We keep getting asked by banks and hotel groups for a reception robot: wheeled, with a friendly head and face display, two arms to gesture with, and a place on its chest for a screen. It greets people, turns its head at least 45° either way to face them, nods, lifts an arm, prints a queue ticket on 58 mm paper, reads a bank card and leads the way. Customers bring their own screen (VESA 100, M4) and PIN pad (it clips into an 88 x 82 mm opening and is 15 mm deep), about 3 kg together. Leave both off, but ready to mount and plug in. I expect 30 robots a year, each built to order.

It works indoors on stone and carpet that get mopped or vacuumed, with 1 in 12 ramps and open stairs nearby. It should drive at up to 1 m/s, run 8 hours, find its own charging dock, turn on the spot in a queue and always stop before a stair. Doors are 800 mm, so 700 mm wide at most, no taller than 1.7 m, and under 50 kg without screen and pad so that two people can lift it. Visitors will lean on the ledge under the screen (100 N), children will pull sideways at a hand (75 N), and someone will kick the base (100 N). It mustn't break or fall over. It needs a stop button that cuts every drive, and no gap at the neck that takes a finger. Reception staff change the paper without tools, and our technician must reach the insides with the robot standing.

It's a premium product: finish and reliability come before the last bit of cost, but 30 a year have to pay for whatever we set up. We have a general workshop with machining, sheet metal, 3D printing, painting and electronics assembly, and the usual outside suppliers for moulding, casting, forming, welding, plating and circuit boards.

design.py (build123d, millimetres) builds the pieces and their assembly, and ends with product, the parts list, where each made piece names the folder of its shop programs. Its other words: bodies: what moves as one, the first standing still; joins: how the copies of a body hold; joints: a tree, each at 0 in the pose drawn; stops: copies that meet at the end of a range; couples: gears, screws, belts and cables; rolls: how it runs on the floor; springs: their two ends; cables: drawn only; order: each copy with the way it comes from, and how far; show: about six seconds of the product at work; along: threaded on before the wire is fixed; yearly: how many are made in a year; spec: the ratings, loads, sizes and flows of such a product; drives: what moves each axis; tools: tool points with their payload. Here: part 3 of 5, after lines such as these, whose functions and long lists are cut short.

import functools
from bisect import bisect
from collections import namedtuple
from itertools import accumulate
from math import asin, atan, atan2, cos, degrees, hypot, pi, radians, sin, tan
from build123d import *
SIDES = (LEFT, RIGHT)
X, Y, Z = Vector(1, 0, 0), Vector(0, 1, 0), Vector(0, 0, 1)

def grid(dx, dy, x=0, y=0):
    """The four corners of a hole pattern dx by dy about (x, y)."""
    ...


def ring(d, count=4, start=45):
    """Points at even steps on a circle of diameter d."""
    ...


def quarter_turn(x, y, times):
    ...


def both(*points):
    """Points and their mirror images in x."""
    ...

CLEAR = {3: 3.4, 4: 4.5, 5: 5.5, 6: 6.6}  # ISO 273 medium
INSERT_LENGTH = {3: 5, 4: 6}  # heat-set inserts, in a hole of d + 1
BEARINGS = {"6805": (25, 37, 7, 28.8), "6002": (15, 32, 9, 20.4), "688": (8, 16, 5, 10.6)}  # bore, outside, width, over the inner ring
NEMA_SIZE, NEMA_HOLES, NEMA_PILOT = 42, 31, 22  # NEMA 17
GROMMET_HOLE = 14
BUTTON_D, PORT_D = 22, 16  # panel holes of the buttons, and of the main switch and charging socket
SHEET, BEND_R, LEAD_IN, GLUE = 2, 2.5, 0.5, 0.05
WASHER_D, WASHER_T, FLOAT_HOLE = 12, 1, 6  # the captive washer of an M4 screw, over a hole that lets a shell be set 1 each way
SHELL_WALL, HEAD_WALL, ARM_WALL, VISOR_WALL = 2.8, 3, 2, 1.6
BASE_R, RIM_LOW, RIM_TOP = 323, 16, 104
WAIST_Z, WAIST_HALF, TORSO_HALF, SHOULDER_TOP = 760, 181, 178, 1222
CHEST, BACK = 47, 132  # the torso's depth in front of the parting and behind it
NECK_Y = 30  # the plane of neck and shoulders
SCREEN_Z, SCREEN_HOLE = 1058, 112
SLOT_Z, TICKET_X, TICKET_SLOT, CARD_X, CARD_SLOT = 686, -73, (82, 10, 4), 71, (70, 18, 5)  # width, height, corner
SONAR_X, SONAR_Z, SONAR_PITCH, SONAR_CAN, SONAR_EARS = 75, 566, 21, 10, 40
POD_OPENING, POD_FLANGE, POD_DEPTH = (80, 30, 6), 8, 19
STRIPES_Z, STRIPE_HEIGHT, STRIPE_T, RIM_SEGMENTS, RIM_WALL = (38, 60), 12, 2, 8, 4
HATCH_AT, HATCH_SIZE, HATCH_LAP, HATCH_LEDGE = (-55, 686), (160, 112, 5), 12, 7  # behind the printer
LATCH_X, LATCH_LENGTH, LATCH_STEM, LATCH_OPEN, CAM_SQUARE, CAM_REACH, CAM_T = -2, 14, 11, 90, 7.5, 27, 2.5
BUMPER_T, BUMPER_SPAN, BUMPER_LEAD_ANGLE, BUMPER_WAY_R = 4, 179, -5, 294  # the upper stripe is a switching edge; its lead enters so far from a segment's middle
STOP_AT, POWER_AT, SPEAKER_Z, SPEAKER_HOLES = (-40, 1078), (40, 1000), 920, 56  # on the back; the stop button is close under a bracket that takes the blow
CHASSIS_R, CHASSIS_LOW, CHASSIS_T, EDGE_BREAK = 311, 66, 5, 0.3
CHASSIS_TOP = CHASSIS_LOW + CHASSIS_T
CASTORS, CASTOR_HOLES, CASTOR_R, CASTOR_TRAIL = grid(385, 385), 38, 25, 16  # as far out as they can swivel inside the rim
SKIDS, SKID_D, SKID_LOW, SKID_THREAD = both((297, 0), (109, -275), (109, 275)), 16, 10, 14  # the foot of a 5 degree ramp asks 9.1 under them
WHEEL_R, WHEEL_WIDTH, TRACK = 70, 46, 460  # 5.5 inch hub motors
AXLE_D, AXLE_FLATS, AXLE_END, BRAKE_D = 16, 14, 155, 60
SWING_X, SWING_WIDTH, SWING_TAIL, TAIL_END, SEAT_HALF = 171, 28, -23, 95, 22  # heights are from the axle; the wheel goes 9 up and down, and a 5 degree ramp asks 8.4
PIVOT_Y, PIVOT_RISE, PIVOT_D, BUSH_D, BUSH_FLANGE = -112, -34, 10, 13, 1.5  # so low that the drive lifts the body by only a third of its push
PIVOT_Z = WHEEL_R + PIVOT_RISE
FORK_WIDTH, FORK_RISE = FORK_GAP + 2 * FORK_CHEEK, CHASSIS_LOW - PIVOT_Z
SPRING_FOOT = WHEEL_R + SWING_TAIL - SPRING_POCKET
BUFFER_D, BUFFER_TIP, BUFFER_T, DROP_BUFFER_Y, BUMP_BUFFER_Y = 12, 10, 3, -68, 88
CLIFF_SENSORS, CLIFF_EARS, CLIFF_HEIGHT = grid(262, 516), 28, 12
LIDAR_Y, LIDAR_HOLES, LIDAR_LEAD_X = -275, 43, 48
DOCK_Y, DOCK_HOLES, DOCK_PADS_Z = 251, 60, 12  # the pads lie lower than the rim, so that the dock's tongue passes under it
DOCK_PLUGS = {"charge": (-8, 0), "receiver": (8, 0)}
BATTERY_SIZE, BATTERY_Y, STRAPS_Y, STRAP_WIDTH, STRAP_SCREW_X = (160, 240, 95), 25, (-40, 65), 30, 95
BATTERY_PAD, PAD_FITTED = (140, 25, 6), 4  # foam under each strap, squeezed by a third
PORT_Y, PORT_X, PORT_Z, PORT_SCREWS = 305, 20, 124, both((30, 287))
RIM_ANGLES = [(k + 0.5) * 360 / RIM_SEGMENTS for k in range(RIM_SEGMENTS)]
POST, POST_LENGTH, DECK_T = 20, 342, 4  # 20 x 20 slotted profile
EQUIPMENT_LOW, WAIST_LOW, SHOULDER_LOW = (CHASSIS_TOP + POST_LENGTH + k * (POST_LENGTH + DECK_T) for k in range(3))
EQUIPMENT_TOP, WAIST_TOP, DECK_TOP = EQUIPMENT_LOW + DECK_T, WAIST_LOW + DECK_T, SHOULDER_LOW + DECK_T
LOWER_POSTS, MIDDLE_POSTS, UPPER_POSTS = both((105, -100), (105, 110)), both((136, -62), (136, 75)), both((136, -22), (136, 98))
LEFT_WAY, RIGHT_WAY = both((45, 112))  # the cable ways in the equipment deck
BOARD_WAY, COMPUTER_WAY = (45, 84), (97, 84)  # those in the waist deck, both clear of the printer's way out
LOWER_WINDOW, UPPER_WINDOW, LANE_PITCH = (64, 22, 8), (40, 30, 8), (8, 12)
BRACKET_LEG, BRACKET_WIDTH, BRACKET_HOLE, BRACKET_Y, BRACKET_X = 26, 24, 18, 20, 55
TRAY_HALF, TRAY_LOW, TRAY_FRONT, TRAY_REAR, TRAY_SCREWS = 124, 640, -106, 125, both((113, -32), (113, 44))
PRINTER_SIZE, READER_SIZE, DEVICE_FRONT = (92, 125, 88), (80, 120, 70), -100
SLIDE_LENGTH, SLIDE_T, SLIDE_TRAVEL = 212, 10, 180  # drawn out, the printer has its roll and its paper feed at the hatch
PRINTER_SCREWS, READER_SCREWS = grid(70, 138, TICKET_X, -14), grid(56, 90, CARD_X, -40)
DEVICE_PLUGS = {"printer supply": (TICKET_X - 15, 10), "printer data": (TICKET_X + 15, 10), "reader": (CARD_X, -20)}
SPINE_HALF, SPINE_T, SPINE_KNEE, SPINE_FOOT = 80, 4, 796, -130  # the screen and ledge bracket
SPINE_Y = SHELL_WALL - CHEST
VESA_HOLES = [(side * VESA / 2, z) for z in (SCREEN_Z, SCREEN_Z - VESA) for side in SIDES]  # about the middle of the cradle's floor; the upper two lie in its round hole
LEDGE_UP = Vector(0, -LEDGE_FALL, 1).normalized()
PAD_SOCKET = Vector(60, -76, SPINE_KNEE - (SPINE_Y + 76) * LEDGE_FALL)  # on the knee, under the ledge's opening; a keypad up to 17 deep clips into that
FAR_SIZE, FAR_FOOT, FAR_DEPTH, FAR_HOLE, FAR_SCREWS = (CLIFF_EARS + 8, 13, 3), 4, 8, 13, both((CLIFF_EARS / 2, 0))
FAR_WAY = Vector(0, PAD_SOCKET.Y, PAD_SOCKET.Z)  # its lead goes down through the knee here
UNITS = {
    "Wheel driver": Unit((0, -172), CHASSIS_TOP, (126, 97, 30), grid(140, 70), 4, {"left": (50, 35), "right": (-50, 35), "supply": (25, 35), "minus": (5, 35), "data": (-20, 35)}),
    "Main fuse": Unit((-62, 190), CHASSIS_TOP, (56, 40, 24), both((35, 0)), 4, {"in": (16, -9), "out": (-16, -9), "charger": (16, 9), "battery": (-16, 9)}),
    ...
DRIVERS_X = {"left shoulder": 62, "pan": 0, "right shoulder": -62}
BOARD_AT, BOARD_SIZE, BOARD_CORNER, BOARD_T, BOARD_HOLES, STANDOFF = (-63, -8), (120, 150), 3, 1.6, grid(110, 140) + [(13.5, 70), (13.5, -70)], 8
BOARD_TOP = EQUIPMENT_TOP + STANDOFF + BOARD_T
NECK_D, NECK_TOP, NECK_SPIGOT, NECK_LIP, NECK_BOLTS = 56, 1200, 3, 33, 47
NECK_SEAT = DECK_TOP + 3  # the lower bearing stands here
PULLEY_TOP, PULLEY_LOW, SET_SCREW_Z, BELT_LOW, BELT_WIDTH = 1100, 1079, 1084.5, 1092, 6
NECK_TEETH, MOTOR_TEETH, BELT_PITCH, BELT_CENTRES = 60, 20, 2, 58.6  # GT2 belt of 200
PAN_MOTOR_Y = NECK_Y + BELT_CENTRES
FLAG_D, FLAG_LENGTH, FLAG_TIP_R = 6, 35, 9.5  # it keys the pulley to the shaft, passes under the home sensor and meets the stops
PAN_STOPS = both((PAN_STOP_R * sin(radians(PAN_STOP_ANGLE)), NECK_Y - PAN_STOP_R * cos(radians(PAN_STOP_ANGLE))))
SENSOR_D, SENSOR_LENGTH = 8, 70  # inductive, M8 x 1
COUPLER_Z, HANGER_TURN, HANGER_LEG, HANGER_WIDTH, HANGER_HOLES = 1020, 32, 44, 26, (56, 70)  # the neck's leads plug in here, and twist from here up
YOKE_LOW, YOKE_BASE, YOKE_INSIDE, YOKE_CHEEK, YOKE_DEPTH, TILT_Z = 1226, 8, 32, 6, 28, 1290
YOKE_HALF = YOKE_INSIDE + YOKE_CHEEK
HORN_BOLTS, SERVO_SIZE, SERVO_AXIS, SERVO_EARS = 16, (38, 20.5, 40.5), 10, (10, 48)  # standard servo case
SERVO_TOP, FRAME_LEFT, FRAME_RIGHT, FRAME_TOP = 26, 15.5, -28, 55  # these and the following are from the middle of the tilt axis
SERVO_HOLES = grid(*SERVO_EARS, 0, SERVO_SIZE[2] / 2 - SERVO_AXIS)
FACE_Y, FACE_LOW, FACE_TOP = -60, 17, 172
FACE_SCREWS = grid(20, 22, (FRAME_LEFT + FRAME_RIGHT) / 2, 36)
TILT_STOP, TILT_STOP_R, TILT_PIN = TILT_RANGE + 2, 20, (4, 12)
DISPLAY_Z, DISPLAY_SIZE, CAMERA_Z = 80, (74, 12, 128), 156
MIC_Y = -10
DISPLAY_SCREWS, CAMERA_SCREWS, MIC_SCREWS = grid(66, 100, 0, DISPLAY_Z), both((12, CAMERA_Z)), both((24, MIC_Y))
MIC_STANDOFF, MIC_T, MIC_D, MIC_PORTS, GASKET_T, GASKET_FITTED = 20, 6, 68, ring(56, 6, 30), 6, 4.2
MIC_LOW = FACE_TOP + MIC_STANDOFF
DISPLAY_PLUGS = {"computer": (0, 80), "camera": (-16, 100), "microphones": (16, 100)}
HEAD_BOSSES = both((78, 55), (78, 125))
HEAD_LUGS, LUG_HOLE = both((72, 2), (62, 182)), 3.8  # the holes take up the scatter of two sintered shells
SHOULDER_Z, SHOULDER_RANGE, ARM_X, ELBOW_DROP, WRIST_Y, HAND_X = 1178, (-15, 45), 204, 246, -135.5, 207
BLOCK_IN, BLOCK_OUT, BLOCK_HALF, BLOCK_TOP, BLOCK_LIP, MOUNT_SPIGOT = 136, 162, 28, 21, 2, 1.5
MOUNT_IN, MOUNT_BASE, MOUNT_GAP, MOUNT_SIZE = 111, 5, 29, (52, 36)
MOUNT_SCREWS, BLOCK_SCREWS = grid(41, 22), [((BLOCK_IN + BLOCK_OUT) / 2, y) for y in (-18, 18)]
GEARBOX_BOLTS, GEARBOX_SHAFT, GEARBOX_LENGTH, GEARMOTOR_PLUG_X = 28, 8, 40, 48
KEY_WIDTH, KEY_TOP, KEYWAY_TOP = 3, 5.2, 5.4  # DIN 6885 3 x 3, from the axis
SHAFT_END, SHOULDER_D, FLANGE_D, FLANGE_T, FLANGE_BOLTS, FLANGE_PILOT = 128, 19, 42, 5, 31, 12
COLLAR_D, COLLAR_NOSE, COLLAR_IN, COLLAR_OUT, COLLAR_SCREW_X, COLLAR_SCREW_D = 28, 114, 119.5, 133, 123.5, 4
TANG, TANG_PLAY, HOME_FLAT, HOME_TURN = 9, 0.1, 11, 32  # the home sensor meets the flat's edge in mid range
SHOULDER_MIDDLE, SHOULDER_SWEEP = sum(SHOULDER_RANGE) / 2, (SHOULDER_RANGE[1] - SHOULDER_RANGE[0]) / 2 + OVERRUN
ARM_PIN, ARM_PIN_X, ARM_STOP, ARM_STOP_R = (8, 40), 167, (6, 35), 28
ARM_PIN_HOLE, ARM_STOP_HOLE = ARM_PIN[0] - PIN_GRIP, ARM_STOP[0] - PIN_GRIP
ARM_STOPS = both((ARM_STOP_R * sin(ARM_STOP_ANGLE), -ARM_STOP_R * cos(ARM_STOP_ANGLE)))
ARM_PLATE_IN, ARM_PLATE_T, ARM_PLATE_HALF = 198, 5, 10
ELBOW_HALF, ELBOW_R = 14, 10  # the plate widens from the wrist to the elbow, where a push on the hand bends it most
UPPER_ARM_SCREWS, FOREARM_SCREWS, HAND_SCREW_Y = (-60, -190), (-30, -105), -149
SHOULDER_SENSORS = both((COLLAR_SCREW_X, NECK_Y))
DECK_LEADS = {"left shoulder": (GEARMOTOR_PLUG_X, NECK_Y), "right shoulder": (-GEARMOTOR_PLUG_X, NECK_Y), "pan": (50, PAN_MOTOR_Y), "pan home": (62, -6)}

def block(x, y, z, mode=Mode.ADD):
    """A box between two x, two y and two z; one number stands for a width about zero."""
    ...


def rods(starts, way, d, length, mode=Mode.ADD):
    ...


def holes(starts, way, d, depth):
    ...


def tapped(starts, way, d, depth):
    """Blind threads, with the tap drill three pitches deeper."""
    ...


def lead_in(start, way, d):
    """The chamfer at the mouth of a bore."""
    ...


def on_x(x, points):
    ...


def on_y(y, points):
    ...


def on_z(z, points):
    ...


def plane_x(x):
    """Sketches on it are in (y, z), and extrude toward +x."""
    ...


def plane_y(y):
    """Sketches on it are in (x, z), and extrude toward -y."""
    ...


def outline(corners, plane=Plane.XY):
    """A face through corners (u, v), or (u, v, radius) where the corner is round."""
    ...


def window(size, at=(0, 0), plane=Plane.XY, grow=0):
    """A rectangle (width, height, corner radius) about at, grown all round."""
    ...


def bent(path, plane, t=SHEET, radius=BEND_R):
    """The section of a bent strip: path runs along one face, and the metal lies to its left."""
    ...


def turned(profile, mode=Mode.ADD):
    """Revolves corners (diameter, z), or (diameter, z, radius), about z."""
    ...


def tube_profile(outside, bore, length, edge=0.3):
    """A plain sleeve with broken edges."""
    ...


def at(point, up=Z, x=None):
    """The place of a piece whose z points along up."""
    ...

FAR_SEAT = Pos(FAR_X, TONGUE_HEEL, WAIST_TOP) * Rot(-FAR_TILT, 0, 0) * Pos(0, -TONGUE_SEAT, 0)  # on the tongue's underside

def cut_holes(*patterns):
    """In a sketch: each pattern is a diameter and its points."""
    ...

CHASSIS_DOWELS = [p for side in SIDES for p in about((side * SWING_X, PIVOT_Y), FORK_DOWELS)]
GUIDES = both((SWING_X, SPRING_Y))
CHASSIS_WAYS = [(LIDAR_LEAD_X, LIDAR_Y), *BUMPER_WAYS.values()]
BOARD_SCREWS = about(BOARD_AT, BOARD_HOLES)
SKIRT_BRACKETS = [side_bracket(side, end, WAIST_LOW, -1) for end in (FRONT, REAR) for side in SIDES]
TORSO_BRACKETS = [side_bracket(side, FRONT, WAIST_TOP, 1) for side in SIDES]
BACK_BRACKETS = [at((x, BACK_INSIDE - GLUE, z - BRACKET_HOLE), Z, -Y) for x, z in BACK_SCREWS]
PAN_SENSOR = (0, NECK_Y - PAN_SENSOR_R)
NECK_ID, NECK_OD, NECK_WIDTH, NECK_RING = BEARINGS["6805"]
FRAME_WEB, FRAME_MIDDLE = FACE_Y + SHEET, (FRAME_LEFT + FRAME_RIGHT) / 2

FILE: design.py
def make_microphone_gasket():
    """Closed-cell foam, which seals each capsule to its own port in the crown."""
    with BuildPart() as gasket:
        with BuildSketch():
            Circle(MIC_D / 2 + 2)
            cut_holes((6.5, MIC_PORTS), (38, [(0, 0)]))
        extrude(amount=GASKET_T)
    return gasket.part


def make_face_plate():
    """It carries display and camera in front, the microphones on its top flange, and the front shell on its wings."""
    half = [(56, FACE_LOW, 6), (84, 42, 8), (84, 134, 8), (36, FACE_TOP - 10, 3), (36, FACE_TOP + 1)]
    with BuildPart() as plate:
        extrude(bent([(24, FACE_TOP), (FACE_Y, FACE_TOP), (FACE_Y, FACE_LOW)], plane_x(-90)), 180)
        extrude(outline(half + [(-x, *rest) for x, *rest in half[::-1]], plane_y(40)), 110, mode=Mode.INTERSECT)
        holes(on_y(FACE_Y, FACE_SCREWS + DISPLAY_SCREWS + CAMERA_SCREWS + HEAD_BOSSES), Y, CLEAR[3], SHEET)
        extrude(window((50, 44, 6), (0, 90), plane_y(FACE_Y)), -SHEET, mode=Mode.SUBTRACT)
        holes([(0, FACE_Y, CAMERA_Z - 2)], Y, 12, SHEET)
        holes(on_z(FACE_TOP, MIC_SCREWS), -Z, CLEAR[3], SHEET)
        holes([(0, MIC_Y, FACE_TOP)], -Z, GROMMET_HOLE, SHEET)
    return plate.part


# ================================================================ shoulders. They are drawn for the left side, about the axis at the robot's middle.
SHOULDER_ID, SHOULDER_OD, SHOULDER_WIDTH, _ = BEARINGS["6002"]
SHOULDER_LIP, LUG_D, BLOCK_THREAD, MOUNT_THREAD = 28, SHOULDER_OD - 0.06, 11, 11
OUTER_BEARING_X, INNER_BEARING_X = BLOCK_OUT - BLOCK_LIP - SHOULDER_WIDTH, BLOCK_IN + MOUNT_SPIGOT
SHOULDER_SPACER = tube_profile(SHOULDER_OD - 0.1, SHOULDER_LIP, OUTER_BEARING_X - INNER_BEARING_X - SHOULDER_WIDTH)
SHAFT_SHOULDER, FLANGE_IN = BLOCK_OUT - BLOCK_LIP, ARM_PLATE_IN - FLANGE_T
ARM_CLIP, ARM_CLIP_D, ARM_CLIP_T = 12, 23, 1.3  # DIN 6799 12
ARM_GROOVE = INNER_BEARING_X - ARM_CLIP_T - 0.05, INNER_BEARING_X
SHAFT_SEAT = SHOULDER_ID - 0.02  # a greased sliding fit in both bearings: the finished arm goes in and draws out by hand, with no force through the balls
TANG_ROOT, SLOT_FLOOR = COLLAR_OUT + 0.5, SHAFT_END - 0.5
SHOULDER_SHAFT = [(0, SHAFT_END), (SHAFT_SEAT - 2, SHAFT_END), (SHAFT_SEAT, SHAFT_END + 1), (SHAFT_SEAT, SHAFT_SHOULDER), (SHOULDER_D, SHAFT_SHOULDER), (SHOULDER_D, FLANGE_IN, 1),
                  (FLANGE_D, FLANGE_IN), (FLANGE_D, ARM_PLATE_IN), (FLANGE_PILOT - 0.05, ARM_PLATE_IN), (FLANGE_PILOT - 0.05, ARM_PLATE_IN + 2.5), (FLANGE_PILOT - 1.05, ARM_PLATE_IN + 3), (0, ARM_PLATE_IN + 3)]
SHOULDER_COLLAR = [(GEARBOX_SHAFT + 1, COLLAR_NOSE), (19, COLLAR_NOSE), (20, COLLAR_NOSE + LEAD_IN), (20, COLLAR_IN), (COLLAR_D, COLLAR_IN), (COLLAR_D, COLLAR_OUT - LEAD_IN), (COLLAR_D - 1, COLLAR_OUT),
                   (GEARBOX_SHAFT, COLLAR_OUT), (GEARBOX_SHAFT, COLLAR_NOSE + LEAD_IN)]


def make_shoulder_block():
    low = DECK_TOP - SHOULDER_Z
    with BuildPart() as housing:
        extrude(outline([(-BLOCK_HALF, low, 1), (BLOCK_HALF, low, 1), (BLOCK_HALF, BLOCK_TOP, 8), (-BLOCK_HALF, BLOCK_TOP, 8)], plane_x(BLOCK_IN)), BLOCK_OUT - BLOCK_IN)
        holes([(BLOCK_IN, 0, 0)], X, SHOULDER_OD, SHAFT_SHOULDER - BLOCK_IN)
        holes([(BLOCK_IN, 0, 0)], X, SHOULDER_LIP, BLOCK_OUT - BLOCK_IN)
        lead_in((BLOCK_IN, 0, 0), X, SHOULDER_OD)
        extrude(window((22, 34, 7), (0, -42), plane_x(BLOCK_IN)), BLOCK_OUT - BLOCK_IN, mode=Mode.SUBTRACT)
        holes(on_x(BLOCK_IN, MOUNT_SCREWS), X, CLEAR[4], BLOCK_OUT - BLOCK_IN)
        holes(on_x(BLOCK_IN, ARM_STOPS), X, ARM_STOP_HOLE, BLOCK_OUT - BLOCK_IN)
        block((BLOCK_IN, INNER_BEARING_X), ARM_CLIP_D + 1, (0, BLOCK_TOP), Mode.SUBTRACT)  # the clip's way in
        tapped(on_z(low, BLOCK_SCREWS), Z, 5, BLOCK_THREAD)
    return housing.part


def make_shoulder_spacer():
    with BuildPart() as spacer:
        turned(SHOULDER_SPACER)
    return spacer.part


def make_motor_mount():
    """A bridge for the gearbox. Two lugs centre it in the block's bore and hold the bearings in."""
    with BuildPart() as mount:
        extrude(window((*MOUNT_SIZE, 3), plane=plane_x(MOUNT_IN)), BLOCK_IN - MOUNT_IN)
        rods([(BLOCK_IN, 0, 0)], X, LUG_D, MOUNT_SPIGOT)
        block((MOUNT_IN + MOUNT_BASE, BLOCK_OUT), MOUNT_GAP, 60, Mode.SUBTRACT)
        holes([(MOUNT_IN, 0, 0)], X, NEMA_PILOT, MOUNT_BASE)
        holes(on_x(MOUNT_IN, ring(GEARBOX_BOLTS)), X, CLEAR[3], MOUNT_BASE)
        tapped(on_x(BLOCK_IN, MOUNT_SCREWS), -X, 4, MOUNT_THREAD)
    return mount.part


def make_shoulder_shaft():
    """Along z. Its tang enters the collar's slot with play, so that the gearbox takes only torque; a clip behind the bearings keeps it in."""
    with BuildPart() as shaft:
        turned(SHOULDER_SHAFT)
        turned([(ARM_CLIP, ARM_GROOVE[0]), (SHOULDER_D, ARM_GROOVE[0]), (SHOULDER_D, ARM_GROOVE[1]), (ARM_CLIP, ARM_GROOVE[1])], Mode.SUBTRACT)
        for side in SIDES:
            block((side * (TANG - TANG_PLAY) / 2, side * SHOULDER_ID), SHOULDER_D, (SHAFT_END, TANG_ROOT), Mode.SUBTRACT)
        holes(on_z(FLANGE_IN, ring(FLANGE_BOLTS)), Z, 4, FLANGE_T)
        holes([(-SHOULDER_D, 0, ARM_PIN_X)], X, ARM_PIN_HOLE, 2 * SHOULDER_D)
    return shaft.part


def make_shoulder_collar():
    """Along z: the hub on the gearbox's shaft, with keyway and set screw toward +x, a slot for the tang, and the home sensor's flat."""
    half, mouth = TANG / 2, COLLAR_OUT - LEAD_IN
    slot = [(half, SLOT_FLOOR), (half, mouth), (half + LEAD_IN, COLLAR_OUT)]
    with BuildPart() as collar:
        turned(SHOULDER_COLLAR)
        block((0, KEYWAY_TOP), KEY_WIDTH, (COLLAR_NOSE, COLLAR_OUT), Mode.SUBTRACT)
        extrude(outline(slot + [(-x, z) for x, z in slot[::-1]], Plane.XZ), COLLAR_D, both=True, mode=Mode.SUBTRACT)
        with Locations(Rot(0, 0, HOME_TURN) * Pos(-HOME_FLAT, 0, COLLAR_IN)):
            Box(5, COLLAR_D, COLLAR_OUT - COLLAR_IN, align=(Align.MAX, Align.CENTER, Align.MIN), mode=Mode.SUBTRACT)
        holes([(0, 0, COLLAR_SCREW_X)], X, COLLAR_SCREW_D, COLLAR_D)
    return collar.part


def make_arm_plate():
    """The bone of the whole arm, about the shoulder: x is the robot's y, and y is its z."""
    h, tip, top = ARM_PLATE_HALF, HAND_SCREW_Y - 8, FLANGE_D / 2 + 2
    with BuildPart() as plate:
        with BuildSketch():
            add(outline([(top, top, top - 0.5), (-top, top, top - 0.5), (-top, -20, 60), (-h - 2, 30 - ELBOW_DROP), (-h - 2, ELBOW_HALF - ELBOW_DROP, ELBOW_R),
                         (WRIST_Y, h - ELBOW_DROP), (tip, h - ELBOW_DROP, 3), (tip, -h - ELBOW_DROP, 3), (WRIST_Y, -h - ELBOW_DROP),
                         (-h - 2, -ELBOW_HALF - ELBOW_DROP), (h + 2, -ELBOW_HALF - ELBOW_DROP, ELBOW_R), (h + 2, 30 - ELBOW_DROP), (top, -20, 60)]))
            cut_holes((FLANGE_PILOT, [(0, 0)]), (CLEAR[4], ring(FLANGE_BOLTS, 4, 45 + SHOULDER_MIDDLE)), (3, [(HAND_SCREW_Y, -ELBOW_DROP)]),
                      (CLEAR[3], [(0, z) for z in UPPER_ARM_SCREWS] + [(y, -ELBOW_DROP) for y in FOREARM_SCREWS]))
        extrude(amount=ARM_PLATE_T)
    return plate.part


# ================================================================ bought parts
PLUG = (10, 8, 7)  # a keyed socket with its plug in
NECK_LANE = 3.7  # the two leads in the neck lie this far from its axis
CAP, BUTTON, GRUB, WASHERED = "ISO4762", "ISO7380", "ISO4026", "ISO10644"  # the last is a button head with a captive washer
HEADS = {CAP: {3: (5.5, 3, 2.5), 4: (7, 4, 3), 5: (8.5, 5, 4), 6: (10, 6, 5)}, BUTTON: {3: (5.7, 1.65, 2), 4: (7.6, 2.2, 2.5)}}  # across, high, key


def hexagon(across, z0, z1, mode=Mode.ADD):
    extrude(outline(ring(across / cos(pi / 6), 6, 0), Plane.XY.offset(z0)), z1 - z0, mode=mode)


@functools.cache
def make_screw(standard, d, length):
    tip = [(0, -length), (0.77 * d, -length), (d, 0.12 * d - length), (d, 0)]
    with BuildPart() as screw:
        if standard == GRUB:
            turned(tip + [(0, 0)])
            hexagon(d / 2, -d / 2, 0, Mode.SUBTRACT)
        elif standard == WASHERED:
            add(Pos(0, 0, WASHER_T) * make_screw(BUTTON, d, length))
            rods([(0, 0, 0)], Z, WASHER_D, WASHER_T)
        else:
            head, high, key = HEADS[standard][d]
            crown = [(head, 0.9 * high), (0.9 * head, high)] if standard == CAP else [(head, 0.15 * high), (0.9 * head, 0.42 * high), (0.5 * head, high)]
            turned(tip + [(head, 0), *crown, (0, high)])
            hexagon(key, 0.45 * high, high, Mode.SUBTRACT)
    return screw.part


def make_nut(d, across, high):
    with BuildPart() as nut:
        hexagon(across, 0, high)
        holes([(0, 0, 0)], Z, d, high)
    return nut.part


def make_ring(outside, bore, z0, z1):
    with BuildPart() as part:
        turned([(bore, z0), (outside, z0), (outside, z1), (bore, z1)])
    return part.part


def make_insert(d):
    return make_ring(d + 1, d, -INSERT_LENGTH[d], 0)

def make_bearing_ring(number, outer):
    bore, outside, width, over = BEARINGS[number]
    if not outer:
        return make_ring(over, bore, 0, width)
    face, seal = outside - (outside - over) / 2.5, 0.3  # the seals lie a little under the rings' faces
    with BuildPart() as part:
        turned([(face, 0), (outside, 0), (outside, width), (face, width), (face, width - seal), (over + 0.5, width - seal), (over + 0.5, seal), (face, seal)])
    return part.part


def make_dowel(d, length):
    with BuildPart() as dowel:
        turned([(0, 0), (0.8 * d, 0), (d, 0.1 * d), (d, length - 0.1 * d), (0.8 * d, length), (0, length)])
    return dowel.part


def make_buffer():
    with BuildPart() as buffer:
        turned([(0, -BUFFER_T), (BUFFER_TIP, -BUFFER_T), (BUFFER_D, 0), (0, 0)])
    return buffer.part


def make_battery_pad():
    """It sticks under a strap, at z = 0, and is drawn at its free thickness."""
    with BuildPart() as pad:
        block(*BATTERY_PAD[:2], (-BATTERY_PAD[2], 0))
    return pad.part


def make_clinch_nut(d, shank, across, high):
    with BuildPart() as nut:
        turned([(d, -0.9), (shank, -0.9), (shank, 0), (across, 0), (across, high), (d, high)])
    return nut.part


def make_clip(groove, outside, thickness):
    with BuildPart() as clip:
        turned([(groove, 0), (outside, 0), (outside, thickness), (groove, thickness)])
        block((0, outside), 0.85 * groove, 4, Mode.SUBTRACT)
    return clip.part


def make_grommet(plate):
    """For a hole of GROMMET_HOLE in a plate that lies on z = 0."""
    lip, bore = GROMMET_HOLE + 2, GROMMET_HOLE - 3
    with BuildPart() as grommet:
        turned([(bore, -2), (lip, -2, 1.5), (lip, 0), (GROMMET_HOLE, 0), (GROMMET_HOLE, plate), (lip, plate), (lip, plate + 2, 1.5), (bore, plate + 2)])
    return grommet.part


def make_cable_entry(size, columns, rows):
    """A split rubber plate in a deck's window, which grips each lead; the deck lies on z = 0."""
    with BuildPart() as entry:
        extrude(window(size), DECK_T)
        for z in (-2, DECK_T):
            extrude(window(size, plane=Plane.XY.offset(z), grow=1), 2)
        with GridLocations(*LANE_PITCH, columns, rows):
            Cylinder(2.6, 4 * DECK_T, mode=Mode.SUBTRACT)
    return entry.part


def make_bush():
    with BuildPart() as bush:
        turned([(PIVOT_D, -10), (BUSH_D, -10), (BUSH_D, 0), (16, 0), (16, BUSH_FLANGE), (PIVOT_D, BUSH_FLANGE)])
    return bush.part


def make_standoff(length):
    with BuildPart() as standoff:
        hexagon(5.5, 0, length)
        rods([(0, 0, 0)], -Z, 3, DECK_T)
        holes([(0, 0, length)], -Z, 3, 6)
    return standoff.part


def make_hub_stator():
    """Along z, about the middle of the tyre. The axle points to -z, past the brake, and has its flats across x; its shoulder stops on the swing arm."""
    end, face, stop = AXLE_END - TRACK / 2, -WHEEL_WIDTH / 2, SWING_X + SWING_WIDTH / 2 - TRACK / 2
    with BuildPart() as stator:
        turned([(0, end), (AXLE_D, end), (AXLE_D, stop), (22, stop), (22, stop + 3), (BRAKE_D, stop + 3, 2), (BRAKE_D, face - 2), (AXLE_D, face - 2), (AXLE_D, face + 5),
                (96, face + 5), (96, -face - 7), (0, -face - 7)])
        for side in SIDES:
            block((side * AXLE_FLATS / 2, side * AXLE_D), AXLE_D, (end, stop), Mode.SUBTRACT)
    return stator.part


def make_hub_rotor():
    w, tyre = WHEEL_WIDTH / 2, 2 * WHEEL_R
    tread = [corner for z in (-7, 7) for corner in ((tyre, z - 1), (tyre - 4, z - 1), (tyre - 4, z + 1), (tyre, z + 1))]
    with BuildPart() as rotor:
        turned([(AXLE_D + 0.1, -w), (40, -w), (44, 2 - w), (104, 2 - w), (108, -w), (tyre, -w, 10), *tread, (tyre, w, 10), (108, w), (104, w - 2), (0, w - 2),
                (0, w - 6.9), (96.2, w - 6.9), (96.2, 4.9 - w), (AXLE_D + 0.1, 4.9 - w)])
    return rotor.part


CASTOR_AXLE = CASTOR_R - CHASSIS_LOW


def make_castor_plate():
    """It hangs from z = 0."""
    with BuildPart() as plate:
        extrude(window((50, 50, 5)), -2.5)
        turned([(0, -1), (30, -1), (30, -7.9), (8, -7.9), (8, -11.6), (14, -11.6), (14, -13.5), (0, -13.5)])
        holes(on_z(0, grid(CASTOR_HOLES, CASTOR_HOLES)), -Z, CLEAR[5], 3)
    return plate.part


def make_castor_fork():
    with BuildPart() as fork:
        turned([(8.1, -8), (32, -8), (32, -11.5), (8.1, -11.5)])
        for x in (-13, 10.5):
            extrude(outline([(-9, -11), (9, -11), (CASTOR_TRAIL + 9, CASTOR_AXLE - 7, 6), (CASTOR_TRAIL - 7, CASTOR_AXLE - 7, 5)], plane_x(x)), 2.5)
        rods([(-14, CASTOR_TRAIL, CASTOR_AXLE)], X, 6, 28)
    return fork.part


def make_castor_wheel():
    with BuildPart() as wheel:
        turned([(6.1, -10.3), (14, -10.3), (16, -8), (34, -8), (36, -9.5), (2 * CASTOR_R, -9.5, 4), (2 * CASTOR_R, 9.5, 4), (36, 9.5), (34, 8), (16, 8), (14, 10.3), (6.1, 10.3)])
    return wheel.part


def sockets(points, way=Z):
    """Keyed sockets that stand on a face, each with its plug."""
    for point in points:
        extrude(window((*PLUG[:2], 1), plane=Plane(Vector(point), z_dir=way)), PLUG[2])


BATTERY_PLUGS = {"main": (-46, 106), "charger": (-72, 106), "switch": (-22, 106), "dock": (-8, 106), "minus": (62, 106)}


def make_battery():
    with BuildPart() as battery:
        extrude(window((*BATTERY_SIZE[:2], 6)), BATTERY_SIZE[2])
        fillet(battery.edges().group_by(Axis.Z)[-1], 3)
        sockets(on_z(BATTERY_SIZE[2], BATTERY_PLUGS.values()))
    return battery.part


def make_unit(name, fins=0):
    """A box on a foot, with sockets on its lid and cooling fins beside them."""
    unit = UNITS[name]
    (w, d, h), reach = unit.size, [2 * max(abs(p[k]) for p in unit.holes) + 11 for k in (0, 1)]
    with BuildPart() as box:
        extrude(window((max(w, reach[0]), max(d, reach[1]), 3)), 3)
        extrude(window((w, d, 3)), h)
        for k in range(fins):
            x = (k - (fins - 1) / 2) * (w - 14) / fins
            block((x - 2, x + 2), (-d, min(y for _, y in unit.sockets.values()) - 9), (h - 7, h), Mode.SUBTRACT)
        holes(on_z(0, unit.holes), Z, CLEAR[unit.screw], 3)
        sockets(on_z(h, unit.sockets.values()))
    return box.part


LIDAR_DROP, LIDAR_FOOT = CHASSIS_LOW - STRIPES_Z[0], 16


def make_lidar():
    """It hangs from z = 0, and scans level with the lower stripe."""
    with BuildPart() as lidar:
        extrude(window((56, 56, 6)), -LIDAR_FOOT)
        turned([(0, -15), (52, -15), (52, 5 - LIDAR_DROP), (49, 5 - LIDAR_DROP), (49, -5 - LIDAR_DROP), (52, -5 - LIDAR_DROP), (52, -9 - LIDAR_DROP, 3), (0, -9 - LIDAR_DROP)])
        holes(on_z(0, grid(LIDAR_HOLES, LIDAR_HOLES)), -Z, CLEAR[3], LIDAR_FOOT)
        sockets([(28, 0, -11)], X)
    return lidar.part


def make_dock_contacts():
    """Two pads that look down at the charging dock, and three eyes that find its beacon through the lower stripe."""
    pads = DOCK_PADS_Z - CHASSIS_LOW
    with BuildPart() as dock:
        extrude(window((DOCK_HOLES + 16, 30, 4)), pads + 4)
        for x in (-20, 20):
            block((x - 13, x + 13), 22, (pads, pads + 4))
        holes(on_z(0, both((DOCK_HOLES / 2, 0))), -Z, 4, 10)
        rods([(x, 15, -LIDAR_DROP) for x in (-24, 0, 24)], Y, 7, 4)
        sockets(on_z(0, DOCK_PLUGS.values()))
    return dock.part


def make_cliff_sensor():
    """It stands on the chassis, z = 0, and looks at the floor through a hole."""
    with BuildPart() as sensor:
        extrude(window((CLIFF_EARS + 8, 16, 3)), 2)
        extrude(window((20, 16, 2)), CLIFF_HEIGHT)
        rods([(0, 0, 0)], -Z, GROMMET_HOLE - 2, 4)
        holes(on_z(0, both((CLIFF_EARS / 2, 0))), Z, CLEAR[3], 2)
        sockets([(0, 0, CLIFF_HEIGHT)])
    return sensor.part


def make_far_cliff_sensor():
    """It hangs from z = 0 and looks along -z. The boss round its socket centres it in its hole."""
    with BuildPart() as sensor:
        extrude(window(FAR_SIZE), -FAR_FOOT)
        extrude(window((20, FAR_SIZE[1], 2)), -FAR_DEPTH)
        holes([(0, 0, -FAR_DEPTH)], Z, 7, 0.5)  # the lens lies behind its rim
        turned([(0, 0), (FAR_HOLE - 0.3, 0), (FAR_HOLE - 0.3, 2 - LEAD_IN), (FAR_HOLE - 0.3 - 2 * LEAD_IN, 2), (0, 2)])
        rods([(0, 0, 0)], Z, 7, PLUG[2])
        holes(on_z(0, FAR_SCREWS), -Z, CLEAR[3], FAR_FOOT)
    return sensor.part


def make_bumper_edge():
    """Half of the upper stripe, about +x: a rubber switching edge that stands out of its groove."""
    back, half = BASE_R - STRIPE_T, STRIPE_HEIGHT / 2
    with BuildPart() as edge:
        revolve(outline([(back, -half), (back + BUMPER_T, -half, 1.5), (back + BUMPER_T, half, 1.5), (back, half)], Plane.XZ.rotated((0, 0, -BUMPER_SPAN / 2))), Axis.Z, BUMPER_SPAN)
    return edge.part


CAM_BACK = -LATCH_LENGTH - 0.1 - CAM_T


def make_hatch_latch():
    """The hatch's face is z = 0. The stops and the spring that keep the knob shut or open lie inside it"""
    with BuildPart() as latch:
        turned([(LATCH_STEM + 0.1, -LATCH_LENGTH), (PORT_D, -LATCH_LENGTH), (PORT_D, 0), (22, 0), (20, 3), (LATCH_STEM + 0.1, 3)])
    return latch.part


def make_latch_knob():
    """Its wing is also the hatch's handle; the cam sits on its square end."""
    with BuildPart() as knob:
        turned([(0, CAM_BACK + CAM_T), (LATCH_STEM, CAM_BACK + CAM_T), (LATCH_STEM, 3.05), (16, 3.05), (16, 6), (0, 6)])
        extrude(window((32, 5, 2), plane=Plane.XY.offset(5)), 13)
        block(CAM_SQUARE, CAM_SQUARE, (CAM_BACK + 0.2, CAM_BACK + CAM_T))
        holes([(0, 0, CAM_BACK)], Z, 4, 11)
    return knob.part


def make_latch_cam():
    with BuildPart() as cam:
        with BuildSketch(Plane.XY.offset(CAM_BACK)):
            add(window((CAM_REACH + 7, 14, 4), ((CAM_REACH - 7) / 2, 0)))
            Rectangle(CAM_SQUARE + 0.05, CAM_SQUARE + 0.05, mode=Mode.SUBTRACT)
        extrude(amount=CAM_T)
    return cam.part


def make_panel_part(d, bezel, length, plugs=1):
    """A switch or socket for a round hole: the panel's face is z = 0, bezel is its outline in front, and its plugs are at the back."""
    with BuildPart() as part:
        turned([(0, -length), (d - 1, -length), (d - 1, -14), (d, -14), (d, 0), *bezel])
        for k in range(plugs):
            rods([((2 * k + 1 - plugs) * NECK_LANE, 0, -length)], -Z, 7, PLUG[2])
    return part.part


COUPLER_HIGH = 16
PANEL_PARTS = {  # thread, bezel, length, plugs
    "Main switch": (PORT_D, [(19, 0), (19, 11), (14, 11), (14, 15), (0, 15)], 30),
    "Neck coupler": (PORT_D, [(19, 0), (19, 3), (16, 3), (16, COUPLER_HIGH), (0, COUPLER_HIGH)], 20, 2),
    "Charging socket": (PORT_D, [(19, 0), (19, 12), (12, 12), (12, 4), (0, 4)], 30),
    "Screen socket": (PORT_D, [(19, 0), (19, 3), (0, 3)], 20, 2),
    "Pad socket": (PORT_D, [(19, 0), (19, 3), (0, 3)], 20),
    "Stop button": (BUTTON_D, [(29, 0), (29, 8), (18, 8), (18, 18), (40, 18), (40, 26, 4), (0, 30)], 45),
    "Power button": (BUTTON_D, [(25, 0), (25, 1.5), (19, 2.5), (0, 2.5)], 35),
}


def make_sonar():
    """Its board's face is z = 0, and its two transducers lie along x."""
    with BuildPart() as sonar:
        extrude(window((SONAR_EARS + 8, 18, 2)), -1.6)
        rods(on_z(0, both((SONAR_PITCH / 2, 0))), Z, SONAR_CAN, 9)
        holes(on_z(0, both((SONAR_EARS / 2, 0))), -Z, 3.2, 2)
        sockets([(0, 0, -1.6)], -Z)
    return sonar.part


DEVICE_LOW = TRAY_LOW + SHEET


def device(size, slot, slit):
    """A box that stands on z = 0, with a nose that fills its slot in the skirt."""
    rise = SLOT_Z - DEVICE_LOW
    block(size[0], (DEVICE_FRONT, DEVICE_FRONT + size[1]), (0, size[2]))
    extrude(window(slot, (0, rise), plane_y(DEVICE_FRONT), -1), 18)
    block(slit, (DEVICE_FRONT - 20, DEVICE_FRONT + 20), (rise - 0.8, rise + 0.8), Mode.SUBTRACT)


def device_foot(x, screws, plugs):
    holes([(u - x, v, 0) for u, v in screws], Z, 4, 8)
    sockets([(u - x, v, 0) for u, v in (DEVICE_PLUGS[name] for name in plugs)], -Z)


def make_printer():
    with BuildPart() as printer:
        device(PRINTER_SIZE, TICKET_SLOT, 62)
        block(PRINTER_SIZE[0], 300, (0, SLIDE_T + 0.1), Mode.SUBTRACT)
        block(40.2, 300, (0, SLIDE_T + 4.1), Mode.SUBTRACT)
        block(PRINTER_SIZE[0] - 16, (-45, 30), (18, 110), Mode.SUBTRACT)
        rods([(-29, -10, 52)], X, 60, 58)  # the paper roll
        rods([(-42, -10, 52)], X, 12, 84)
    return printer.part


def make_printer_slide():
    """The printer's own base, with its rail, catch and cable chain."""
    ends = DEVICE_FRONT, DEVICE_FRONT + SLIDE_LENGTH
    with BuildPart() as slide:
        block(PRINTER_SIZE[0], ends, (0, SLIDE_T))
        block(40, ends, (SLIDE_T, SLIDE_T + 4))
        device_foot(TICKET_X, PRINTER_SCREWS, ("printer supply", "printer data"))
    return slide.part


def make_card_reader():
    with BuildPart() as reader:
        device(READER_SIZE, CARD_SLOT, 55)  # ISO 7810 ID-1 cards
        device_foot(CARD_X, READER_SCREWS, ("reader",))
    return reader.part


def make_speaker():
    with BuildPart() as speaker:
        extrude(window((66, 66, 5)), -3)
        turned([(0, -30), (40, -30), (40, -16), (34, -16), (58, -2), (0, -2)])
        turned([(0, 0), (54, 0), (18, -11), (0, -8)], Mode.SUBTRACT)
        holes(on_z(0, grid(SPEAKER_HOLES, SPEAKER_HOLES)), -Z, 3, 3)
        sockets([(0, 0, -30)], -Z)
    return speaker.part


def make_sensor():
    """Its sensing face is z = 0, and its lead leaves at -z."""
    with BuildPart() as sensor:
        turned([(0, -SENSOR_LENGTH), (6, -SENSOR_LENGTH), (6, 4 - SENSOR_LENGTH), (SENSOR_D, 4 - SENSOR_LENGTH), (SENSOR_D, 0), (0, 0)])
    return sensor.part


def stepper_body(top, length):
    """A NEMA 17 motor below z = top, with its encoder beneath it."""
    h, cut = NEMA_SIZE / 2, 4
    extrude(outline([p for k in range(4) for p in (quarter_turn(h, cut - h, k), quarter_turn(h, h - cut, k))], Plane.XY.offset(top)), -length)
    rods([(0, 0, top - length)], -Z, 38, 7)  # the encoder


PAN_MOTOR_LENGTH, PAN_PLUG_Z = 40, 30


def make_pan_motor():
    with BuildPart() as motor:
        stepper_body(0, PAN_MOTOR_LENGTH)
        rods([(0, 0, 0)], Z, NEMA_PILOT, 2)
        holes([(0, 0, 2)], -Z, 5.1, 20)
        holes(on_z(0, grid(NEMA_HOLES, NEMA_HOLES)), -Z, 3, 5)
        sockets([(NEMA_SIZE / 2, 0, -PAN_PLUG_Z)], X)
    return motor.part


def make_motor_shaft(d, flat, length):
    """With its flat toward +x; it reaches 15 into its motor."""
    with BuildPart() as shaft:
        rods([(0, 0, -15)], Z, d, length + 15)
        block((flat, d), d, (6, length), Mode.SUBTRACT)
    return shaft.part


def make_gearmotor():
    with BuildPart() as motor:
        rods([(0, 0, 2)], -Z, NEMA_PILOT - 0.04, 2)
        rods([(0, 0, 0)], -Z, 36, GEARBOX_LENGTH)
        stepper_body(-GEARBOX_LENGTH, 34)
        holes([(0, 0, 2)], -Z, GEARBOX_SHAFT + 0.1, 17.1)
        holes(on_z(0, ring(GEARBOX_BOLTS)), -Z, 3, 6)
        sockets([(NEMA_SIZE / 2, 0, GEARMOTOR_PLUG_X - MOUNT_IN)], X)
    return motor.part


def make_gearmotor_shaft():
    """With its key toward +x; it reaches 15 into its gearbox."""
    with BuildPart() as shaft:
        rods([(0, 0, -15)], Z, GEARBOX_SHAFT, 31)
        extrude(window((KEY_WIDTH, 12, 1.4), (0, 9.5), Plane.YZ), KEY_TOP)
    return shaft.part


def pulley_d(teeth):
    """Over the teeth of a GT2 pulley."""
    return teeth * BELT_PITCH / pi - 0.51


def pulley(teeth, bore, hub):
    """The belt runs from z = 0 up; hub is (diameter, from z, to z)."""
    d = pulley_d(teeth)
    rods([(0, 0, -0.5)], Z, d, BELT_WIDTH + 1)
    holes(on_z(-0.5, ring(d - 0.3, teeth, 0)), Z, 1.15, BELT_WIDTH + 1)
    rods([(0, 0, -2), (0, 0, BELT_WIDTH + 0.5)], Z, d + 4, 1.5)
    rods([(0, 0, hub[1])], Z, hub[0], hub[2] - hub[1])
    holes([(0, 0, -20)], Z, bore, 40)


MOTOR_SET_SCREW_Z, NECK_PULLEY_THREADS = BELT_WIDTH + 5.5, ((-Y, FLAG_D), (X, 5))


def make_neck_pulley():
    with BuildPart() as wheel:
        pulley(NECK_TEETH, NECK_ID, (38, PULLEY_LOW - BELT_LOW, -1.5))
        for way, d in NECK_PULLEY_THREADS:
            holes([(0, 0, SET_SCREW_Z - BELT_LOW)], way, d, 20)
    return wheel.part


def make_motor_pulley():
    with BuildPart() as wheel:
        pulley(MOTOR_TEETH, 5, (16, BELT_WIDTH + 2, BELT_WIDTH + 8.5))
        holes([(0, 0, MOTOR_SET_SCREW_Z)], X, 3, 10)
    return wheel.part


def make_belt():
    """From the neck's axis toward +y; its teeth aren't drawn."""
    def loop(more):
        big, small = pulley_d(NECK_TEETH) / 2 + more, pulley_d(MOTOR_TEETH) / 2 + more
        s = (big - small) / BELT_CENTRES
        a, b = Vector((1 - s * s) ** 0.5, s) * big, Vector((1 - s * s) ** 0.5, s) * small + Y * BELT_CENTRES
        c, d = Vector(-b.X, b.Y), Vector(-a.X, a.Y)
        return Wire([Edge.make_line(a, b), Edge.make_three_point_arc(b, (0, BELT_CENTRES + small), c), Edge.make_line(c, d), Edge.make_three_point_arc(d, (0, -big), a)])
    with BuildPart() as belt:
        extrude(Face(loop(0.65), [loop(0.02)]), BELT_WIDTH, dir=Z)
    return belt.part


def make_servo():
    """About its output axis, which is x."""
    with BuildPart() as servo:
        block((SERVO_TOP - SERVO_SIZE[0], SERVO_TOP), SERVO_SIZE[1], (-SERVO_AXIS, SERVO_SIZE[2] - SERVO_AXIS))
        block((FRAME_LEFT, FRAME_LEFT + 2.5), SERVO_SIZE[1] - 2, (-SERVO_AXIS - 7, SERVO_SIZE[2] - SERVO_AXIS + 7))
        holes(on_x(FRAME_LEFT, SERVO_HOLES), X, CLEAR[3], 3)
        holes([(SERVO_TOP, 0, 0)], -X, 6.1, 6)
    return servo.part


def make_servo_horn():
    with BuildPart() as horn:
        rods([(SERVO_TOP - 5.9, 0, 0)], X, 6, 8)
        rods([(SERVO_TOP + 0.2, 0, 0)], X, 10, 2)
        rods([(YOKE_INSIDE, 0, 0)], -X, 22, 4.2)
        holes(on_x(YOKE_INSIDE, ring(HORN_BOLTS)), -X, 3, 5)
    return horn.part


def make_display():
    """Its back is y = 0, and z = 0 is the height of the tilt axis."""
    w, t, h = DISPLAY_SIZE
    with BuildPart() as display:
        extrude(window((w, h, 4), (0, DISPLAY_Z), Plane.XZ), t)
        holes(on_y(0, DISPLAY_SCREWS), -Y, 3, 6)
        holes(on_y(0, FACE_SCREWS), -Y, 7, 3)
        sockets(on_y(0, DISPLAY_PLUGS.values()), Y)
    return display.part


def make_camera():
    with BuildPart() as camera:
        extrude(window((32, 18, 2), (0, CAMERA_Z - 2), Plane.XZ), 6)
        rods([(0, 0, CAMERA_Z - 2)], -Y, 13, 15)
        holes(on_y(0, CAMERA_SCREWS), -Y, 3, 6)
        rods([(0, 0, CAMERA_Z - 2)], Y, 8, PLUG[2])
    return camera.part


def make_microphones():
    with BuildPart() as array:
        rods([(0, 0, 0)], Z, MIC_D, MIC_T)
        rods(on_z(MIC_T, MIC_PORTS), Z, 6, 3)
        holes(on_z(0, MIC_SCREWS), Z, 3, 6)
        sockets([(0, MIC_Y, 0)], -Z)
    return array.part


# ================================================================ where every copy stands; left copies come before right ones
def each(points, up=Z, x=None):
    return [at(point, up, x) for point in points]


def paired(points, up=X, x=None):
    """Places on the left side and their mirror images on the right."""
    return [at((side * px, py, pz), Vector(side * up.X, up.Y, up.Z), x) for side in SIDES for px, py, pz in points]


def within(places, *inner):
    return [place * spot for place in places for spots in inner for spot in spots]


def unit_place(name, x=0):
    return Pos(UNITS[name].at[0] + x, UNITS[name].at[1], UNITS[name].level)


HERE, NECK, HEAD = [Location()], [Pos(0, NECK_Y, 0)], [Pos(0, NECK_Y, TILT_Z)]
SHOULDERS = [at((0, NECK_Y, SHOULDER_Z), Z, X * side) for side in SIDES]
SHOULDER_SHAFTS = paired([(0, NECK_Y, SHOULDER_Z)], X, Z.rotate(Axis.X, SHOULDER_MIDDLE))  # in mid range the cross pin points straight down
ELBOW_Z = SHOULDER_Z - ELBOW_DROP
UPPER_ARMS = [at((side * ARM_X, NECK_Y, SHOULDER_Z), Z, -Y * side) for side in SIDES]
FOREARMS = [at((side * ARM_X, NECK_Y, ELBOW_Z), Y, Z * side) for side in SIDES]
HANDS = [at((side * HAND_X, NECK_Y + WRIST_Y, ELBOW_Z), Y, Z * side) for side in SIDES]
AXLES, WHEELS = each(both((SWING_X, 0, WHEEL_R))), paired([(TRACK / 2, 0, WHEEL_R)], X, Y)
PODS = [at((side * WAIST_HALF, 0, SONAR_Z), Z, X * side) for side in SIDES]
RIM = [Rot(0, 0, angle) for angle in RIM_ANGLES]
LATCH = [at((LATCH_X, BACK, HATCH_AT[1]), Y)]
BRACKETS = SKIRT_BRACKETS + TORSO_BRACKETS + BACK_BRACKETS
PORTS = each(on_y(PORT_Y, both((PORT_X, PORT_Z))), Y)
BUTTONS = each(on_y(BACK, [STOP_AT, POWER_AT]), Y)
CHEST_SOCKETS = [at((0, SPINE_Y, SCREEN_Z), -Y), at(PAD_SOCKET, LEDGE_UP)]
SONARS = (each(both((SONAR_X, TRAY_FRONT + SHEET, SONAR_Z)), -Y, Z) + [at((0, TRAY_REAR - SHEET, SONAR_Z), Y, Z)]
          + within(PODS, [at((-POD_DEPTH, 0, 0), X, Y)]))
SENSOR_GAP = 1  # set by the sensor's two nuts
COUPLER = [Pos(0, NECK_Y, COUPLER_Z)]
PAN_MOTOR = [at((0, PAN_MOTOR_Y, DECK_TOP), -Z)]
MOTOR_PULLEY = [at((0, PAN_MOTOR_Y, BELT_LOW + BELT_WIDTH), -Z)]
NECK_BEARINGS = within(NECK, each([(0, 0, NECK_SEAT), (0, 0, NECK_TOP - NECK_WIDTH)]))
SHOULDER_BEARINGS = within(SHOULDER_SHAFTS, each([(0, 0, OUTER_BEARING_X), (0, 0, INNER_BEARING_X)]))
IDLER = within(HEAD, [at((-YOKE_HALF, 0, 0), X)])

PLACES = {
    "Chassis plate": [Pos(0, 0, CHASSIS_LOW)],
    "Pivot fork": each(both((SWING_X, PIVOT_Y, CHASSIS_LOW)), -Z),
    "Fork dowel": each(on_z(CHASSIS_TOP, CHASSIS_DOWELS), -Z),
    "Pivot pin": paired([(SWING_X + FORK_WIDTH / 2, PIVOT_Y, PIVOT_Z)], -X),
    "Pivot clip": paired([(SWING_X - FORK_WIDTH / 2 - 0.125, PIVOT_Y, PIVOT_Z)], -X, -Z),
    "Swing arm": AXLES,
    "Bush": within(AXLES, paired([(SWING_WIDTH / 2, PIVOT_Y, PIVOT_RISE)])),
    "Axle cap": AXLES,
    "Hub stator": WHEELS,
    "Hub wheel": WHEELS,
    "Spring guide": each(on_z(CHASSIS_TOP, GUIDES)),
    "Wheel spring": each(on_z(SPRING_FOOT, GUIDES)),
    "Drop buffer": each(both((SWING_X, DROP_BUFFER_Y, CHASSIS_TOP)), -Z),
    "Bump buffer": each(both((SWING_X, BUMP_BUFFER_Y, CHASSIS_LOW))),
    "Skid": each(on_z(SKID_LOW, SKIDS)),
    "Castor plate": each(on_z(CHASSIS_LOW, CASTORS)),
    "Castor fork": each(on_z(CHASSIS_LOW, CASTORS)),
    "Castor wheel": each([(x, y + CASTOR_TRAIL, CASTOR_R) for x, y in CASTORS], X),
    "Lidar": [Pos(0, LIDAR_Y, CHASSIS_LOW)],
    "Chassis grommet": each(on_z(CHASSIS_LOW, CHASSIS_WAYS)),
    "Dock contacts": [Pos(0, DOCK_Y, CHASSIS_LOW)],
    "Cliff sensor": each(on_z(CHASSIS_TOP, CLIFF_SENSORS)),
    "Battery tray": [Pos(0, BATTERY_Y, CHASSIS_TOP)],
    "Battery": [Pos(0, BATTERY_Y, CHASSIS_TOP + SHEET)],
    "Battery strap": [Pos(0, y, CHASSIS_TOP + SHEET) for y in STRAPS_Y],
    "Battery pad": [Pos(0, y, CHASSIS_TOP + SHEET + BATTERY_SIZE[2] + PAD_FITTED) for y in STRAPS_Y],
    **{name: [unit_place(name)] for name in UNITS},
    "Stepper driver": [unit_place("Stepper driver", x) for x in DRIVERS_X.values()],
    "Port bracket": [Pos(0, PORT_Y, CHASSIS_TOP)],
    "Charging socket": PORTS[:1],
    "Main switch": PORTS[1:],
    "Screen socket": CHEST_SOCKETS[:1],
    "Pad socket": CHEST_SOCKETS[1:],
    "Panel nut": [place * at((0, 0, -wall), -Z) for places, wall in ((PORTS + COUPLER, SHEET), (CHEST_SOCKETS, SPINE_T), (LATCH, SHELL_WALL)) for place in places],
    "Post": each(on_z(CHASSIS_TOP, LOWER_POSTS) + on_z(EQUIPMENT_TOP, MIDDLE_POSTS) + on_z(WAIST_TOP, UPPER_POSTS)),
    "Equipment deck": [Pos(0, 0, EQUIPMENT_LOW)],
    "Waist deck": [Pos(0, 0, WAIST_LOW)],
    "Shoulder deck": [Pos(0, 0, SHOULDER_LOW)],
    "Lower cable entry": each(on_z(EQUIPMENT_LOW, (LEFT_WAY, RIGHT_WAY))),
    "Upper cable entry": each(on_z(WAIST_LOW, (BOARD_WAY, COMPUTER_WAY))),
    "Deck grommet": each(on_z(SHOULDER_LOW, DECK_LEADS.values())) + [at(FAR_WAY - LEDGE_UP * SPINE_T, LEDGE_UP)],
    "Standoff": each(on_z(EQUIPMENT_TOP, BOARD_SCREWS)),
    "Control board": [Pos(*BOARD_AT, BOARD_TOP - BOARD_T)],
    "Device tray": [Pos(0, 0, TRAY_LOW)],
    "Printer": [Pos(TICKET_X, 0, DEVICE_LOW)],
    "Printer slide": [Pos(TICKET_X, 0, DEVICE_LOW)],
    "Card reader": [Pos(CARD_X, 0, DEVICE_LOW)],
    "Sonar": SONARS,
    "Screen bracket": [Pos(0, SPINE_Y, WAIST_TOP)],
    "Far cliff sensor": [FAR_SEAT],
    "Upper screen spacer": each(on_y(SPINE_Y, VESA_HOLES[:2]), -Y),
    "Lower screen spacer": each(on_y(SPINE_Y, VESA_HOLES[2:]), -Y),
    "Shell bracket": BRACKETS,
    "Clinch nut": (within(SKIRT_BRACKETS, [Pos(BRACKET_HOLE, 0, SHEET)]) + within(BACK_BRACKETS, [at((SHEET, 0, BRACKET_HOLE), X)])
                   + within(HEAD, [at((FRAME_RIGHT + SHEET, 0, 0), X)]) + each(on_z(WAIST_LOW - SHEET, TRAY_SCREWS), -Z)),
    "Small clinch nut": within(HEAD, each(on_y(FRAME_WEB + SHEET, FACE_SCREWS), Y)) + within(SONARS[:3], each(on_z(SHEET, both((SONAR_EARS / 2, 0))))),

    "Neck housing": [Pos(0, NECK_Y, DECK_TOP)],
    "Neck outer ring": NECK_BEARINGS,
    "Neck inner ring": NECK_BEARINGS,
    "Neck spacer": [Pos(0, NECK_Y, NECK_SEAT + NECK_WIDTH)],
    "Neck cap": [Pos(0, NECK_Y, NECK_TOP)],
    "Neck shaft": [Pos(0, NECK_Y, NECK_TOP)],
    "Pulley spacer": [Pos(0, NECK_Y, PULLEY_TOP)],
    "Neck pulley": [Pos(0, NECK_Y, BELT_LOW)],
    "Belt": [Pos(0, NECK_Y, BELT_LOW)],
    "Pan motor": PAN_MOTOR,
    "Pan motor shaft": PAN_MOTOR,
    "Motor pulley": MOTOR_PULLEY,
    "Pan stop": each(on_z(SHOULDER_LOW, PAN_STOPS), -Z),

    "Coupler hanger": [Pos(0, NECK_Y, COUPLER_Z - SHEET) * Rot(0, 0, HANGER_TURN)],
    "Neck coupler": COUPLER,
    "Home sensor": each(on_z(SHOULDER_Z - COLLAR_D / 2 - SENSOR_GAP, SHOULDER_SENSORS)) + [at((*PAN_SENSOR, SET_SCREW_Z + FLAG_D / 2 + SENSOR_GAP), -Z)],
    "Sensor nut": [place for z, up in ((DECK_TOP, Z), (SHOULDER_LOW, -Z)) for place in each(on_z(z, SHOULDER_SENSORS), up, Y) + each(on_z(z, [PAN_SENSOR]), up)],
    "Collar": NECK,
    "Yoke": HEAD,
    "Tilt stop": within(HEAD, [at((-YOKE_HALF, 0, -TILT_STOP_R), X)]),
    "Idler outer ring": IDLER,
    "Idler inner ring": IDLER,
    "Idler sleeve": IDLER,
    "Servo bracket": HEAD,
    "Idler bracket": HEAD,
    "Tilt servo": HEAD,
    "Servo horn": HEAD,
    "Servo nut": within(HEAD, each(on_x(FRAME_LEFT - SHEET, SERVO_HOLES), -X, Y)),
    "Face plate": HEAD,
    "Display": within(HEAD, [Pos(0, FACE_Y, 0)]),
    "Camera": within(HEAD, [Pos(0, FACE_Y, 0)]),
    "Microphone standoff": within(HEAD, each(on_z(MIC_LOW, MIC_SCREWS), -Z)),
    "Microphones": within(HEAD, [Pos(0, 0, MIC_LOW)]),
    "Microphone gasket": within(HEAD, [Pos(0, 0, MIC_LOW + MIC_T)]),
    "Head grommet": within(HEAD, each([(0, MIC_Y, FACE_TOP - SHEET)])),
    **{name: NECK for name in ("Head front", "Head rear", "Visor", "Left ear", "Right ear")},
    "Head insert": within(HEAD, each(on_y(FACE_Y, HEAD_BOSSES) + on_y(-0.01, HEAD_LUGS), Y)),

    "Shoulder block": SHOULDERS,
    "Motor mount": SHOULDERS,
    "Shoulder outer ring": SHOULDER_BEARINGS,
    "Shoulder inner ring": SHOULDER_BEARINGS,
    "Shoulder spacer": within(SHOULDER_SHAFTS, [Pos(0, 0, INNER_BEARING_X + SHOULDER_WIDTH)]),
    "Gearmotor": paired([(MOUNT_IN, NECK_Y, SHOULDER_Z)], X, -Z),
    "Gearmotor shaft": within(SHOULDER_SHAFTS, [Pos(0, 0, MOUNT_IN)]),
    "Shoulder shaft": SHOULDER_SHAFTS,
    "Shoulder collar": SHOULDER_SHAFTS,
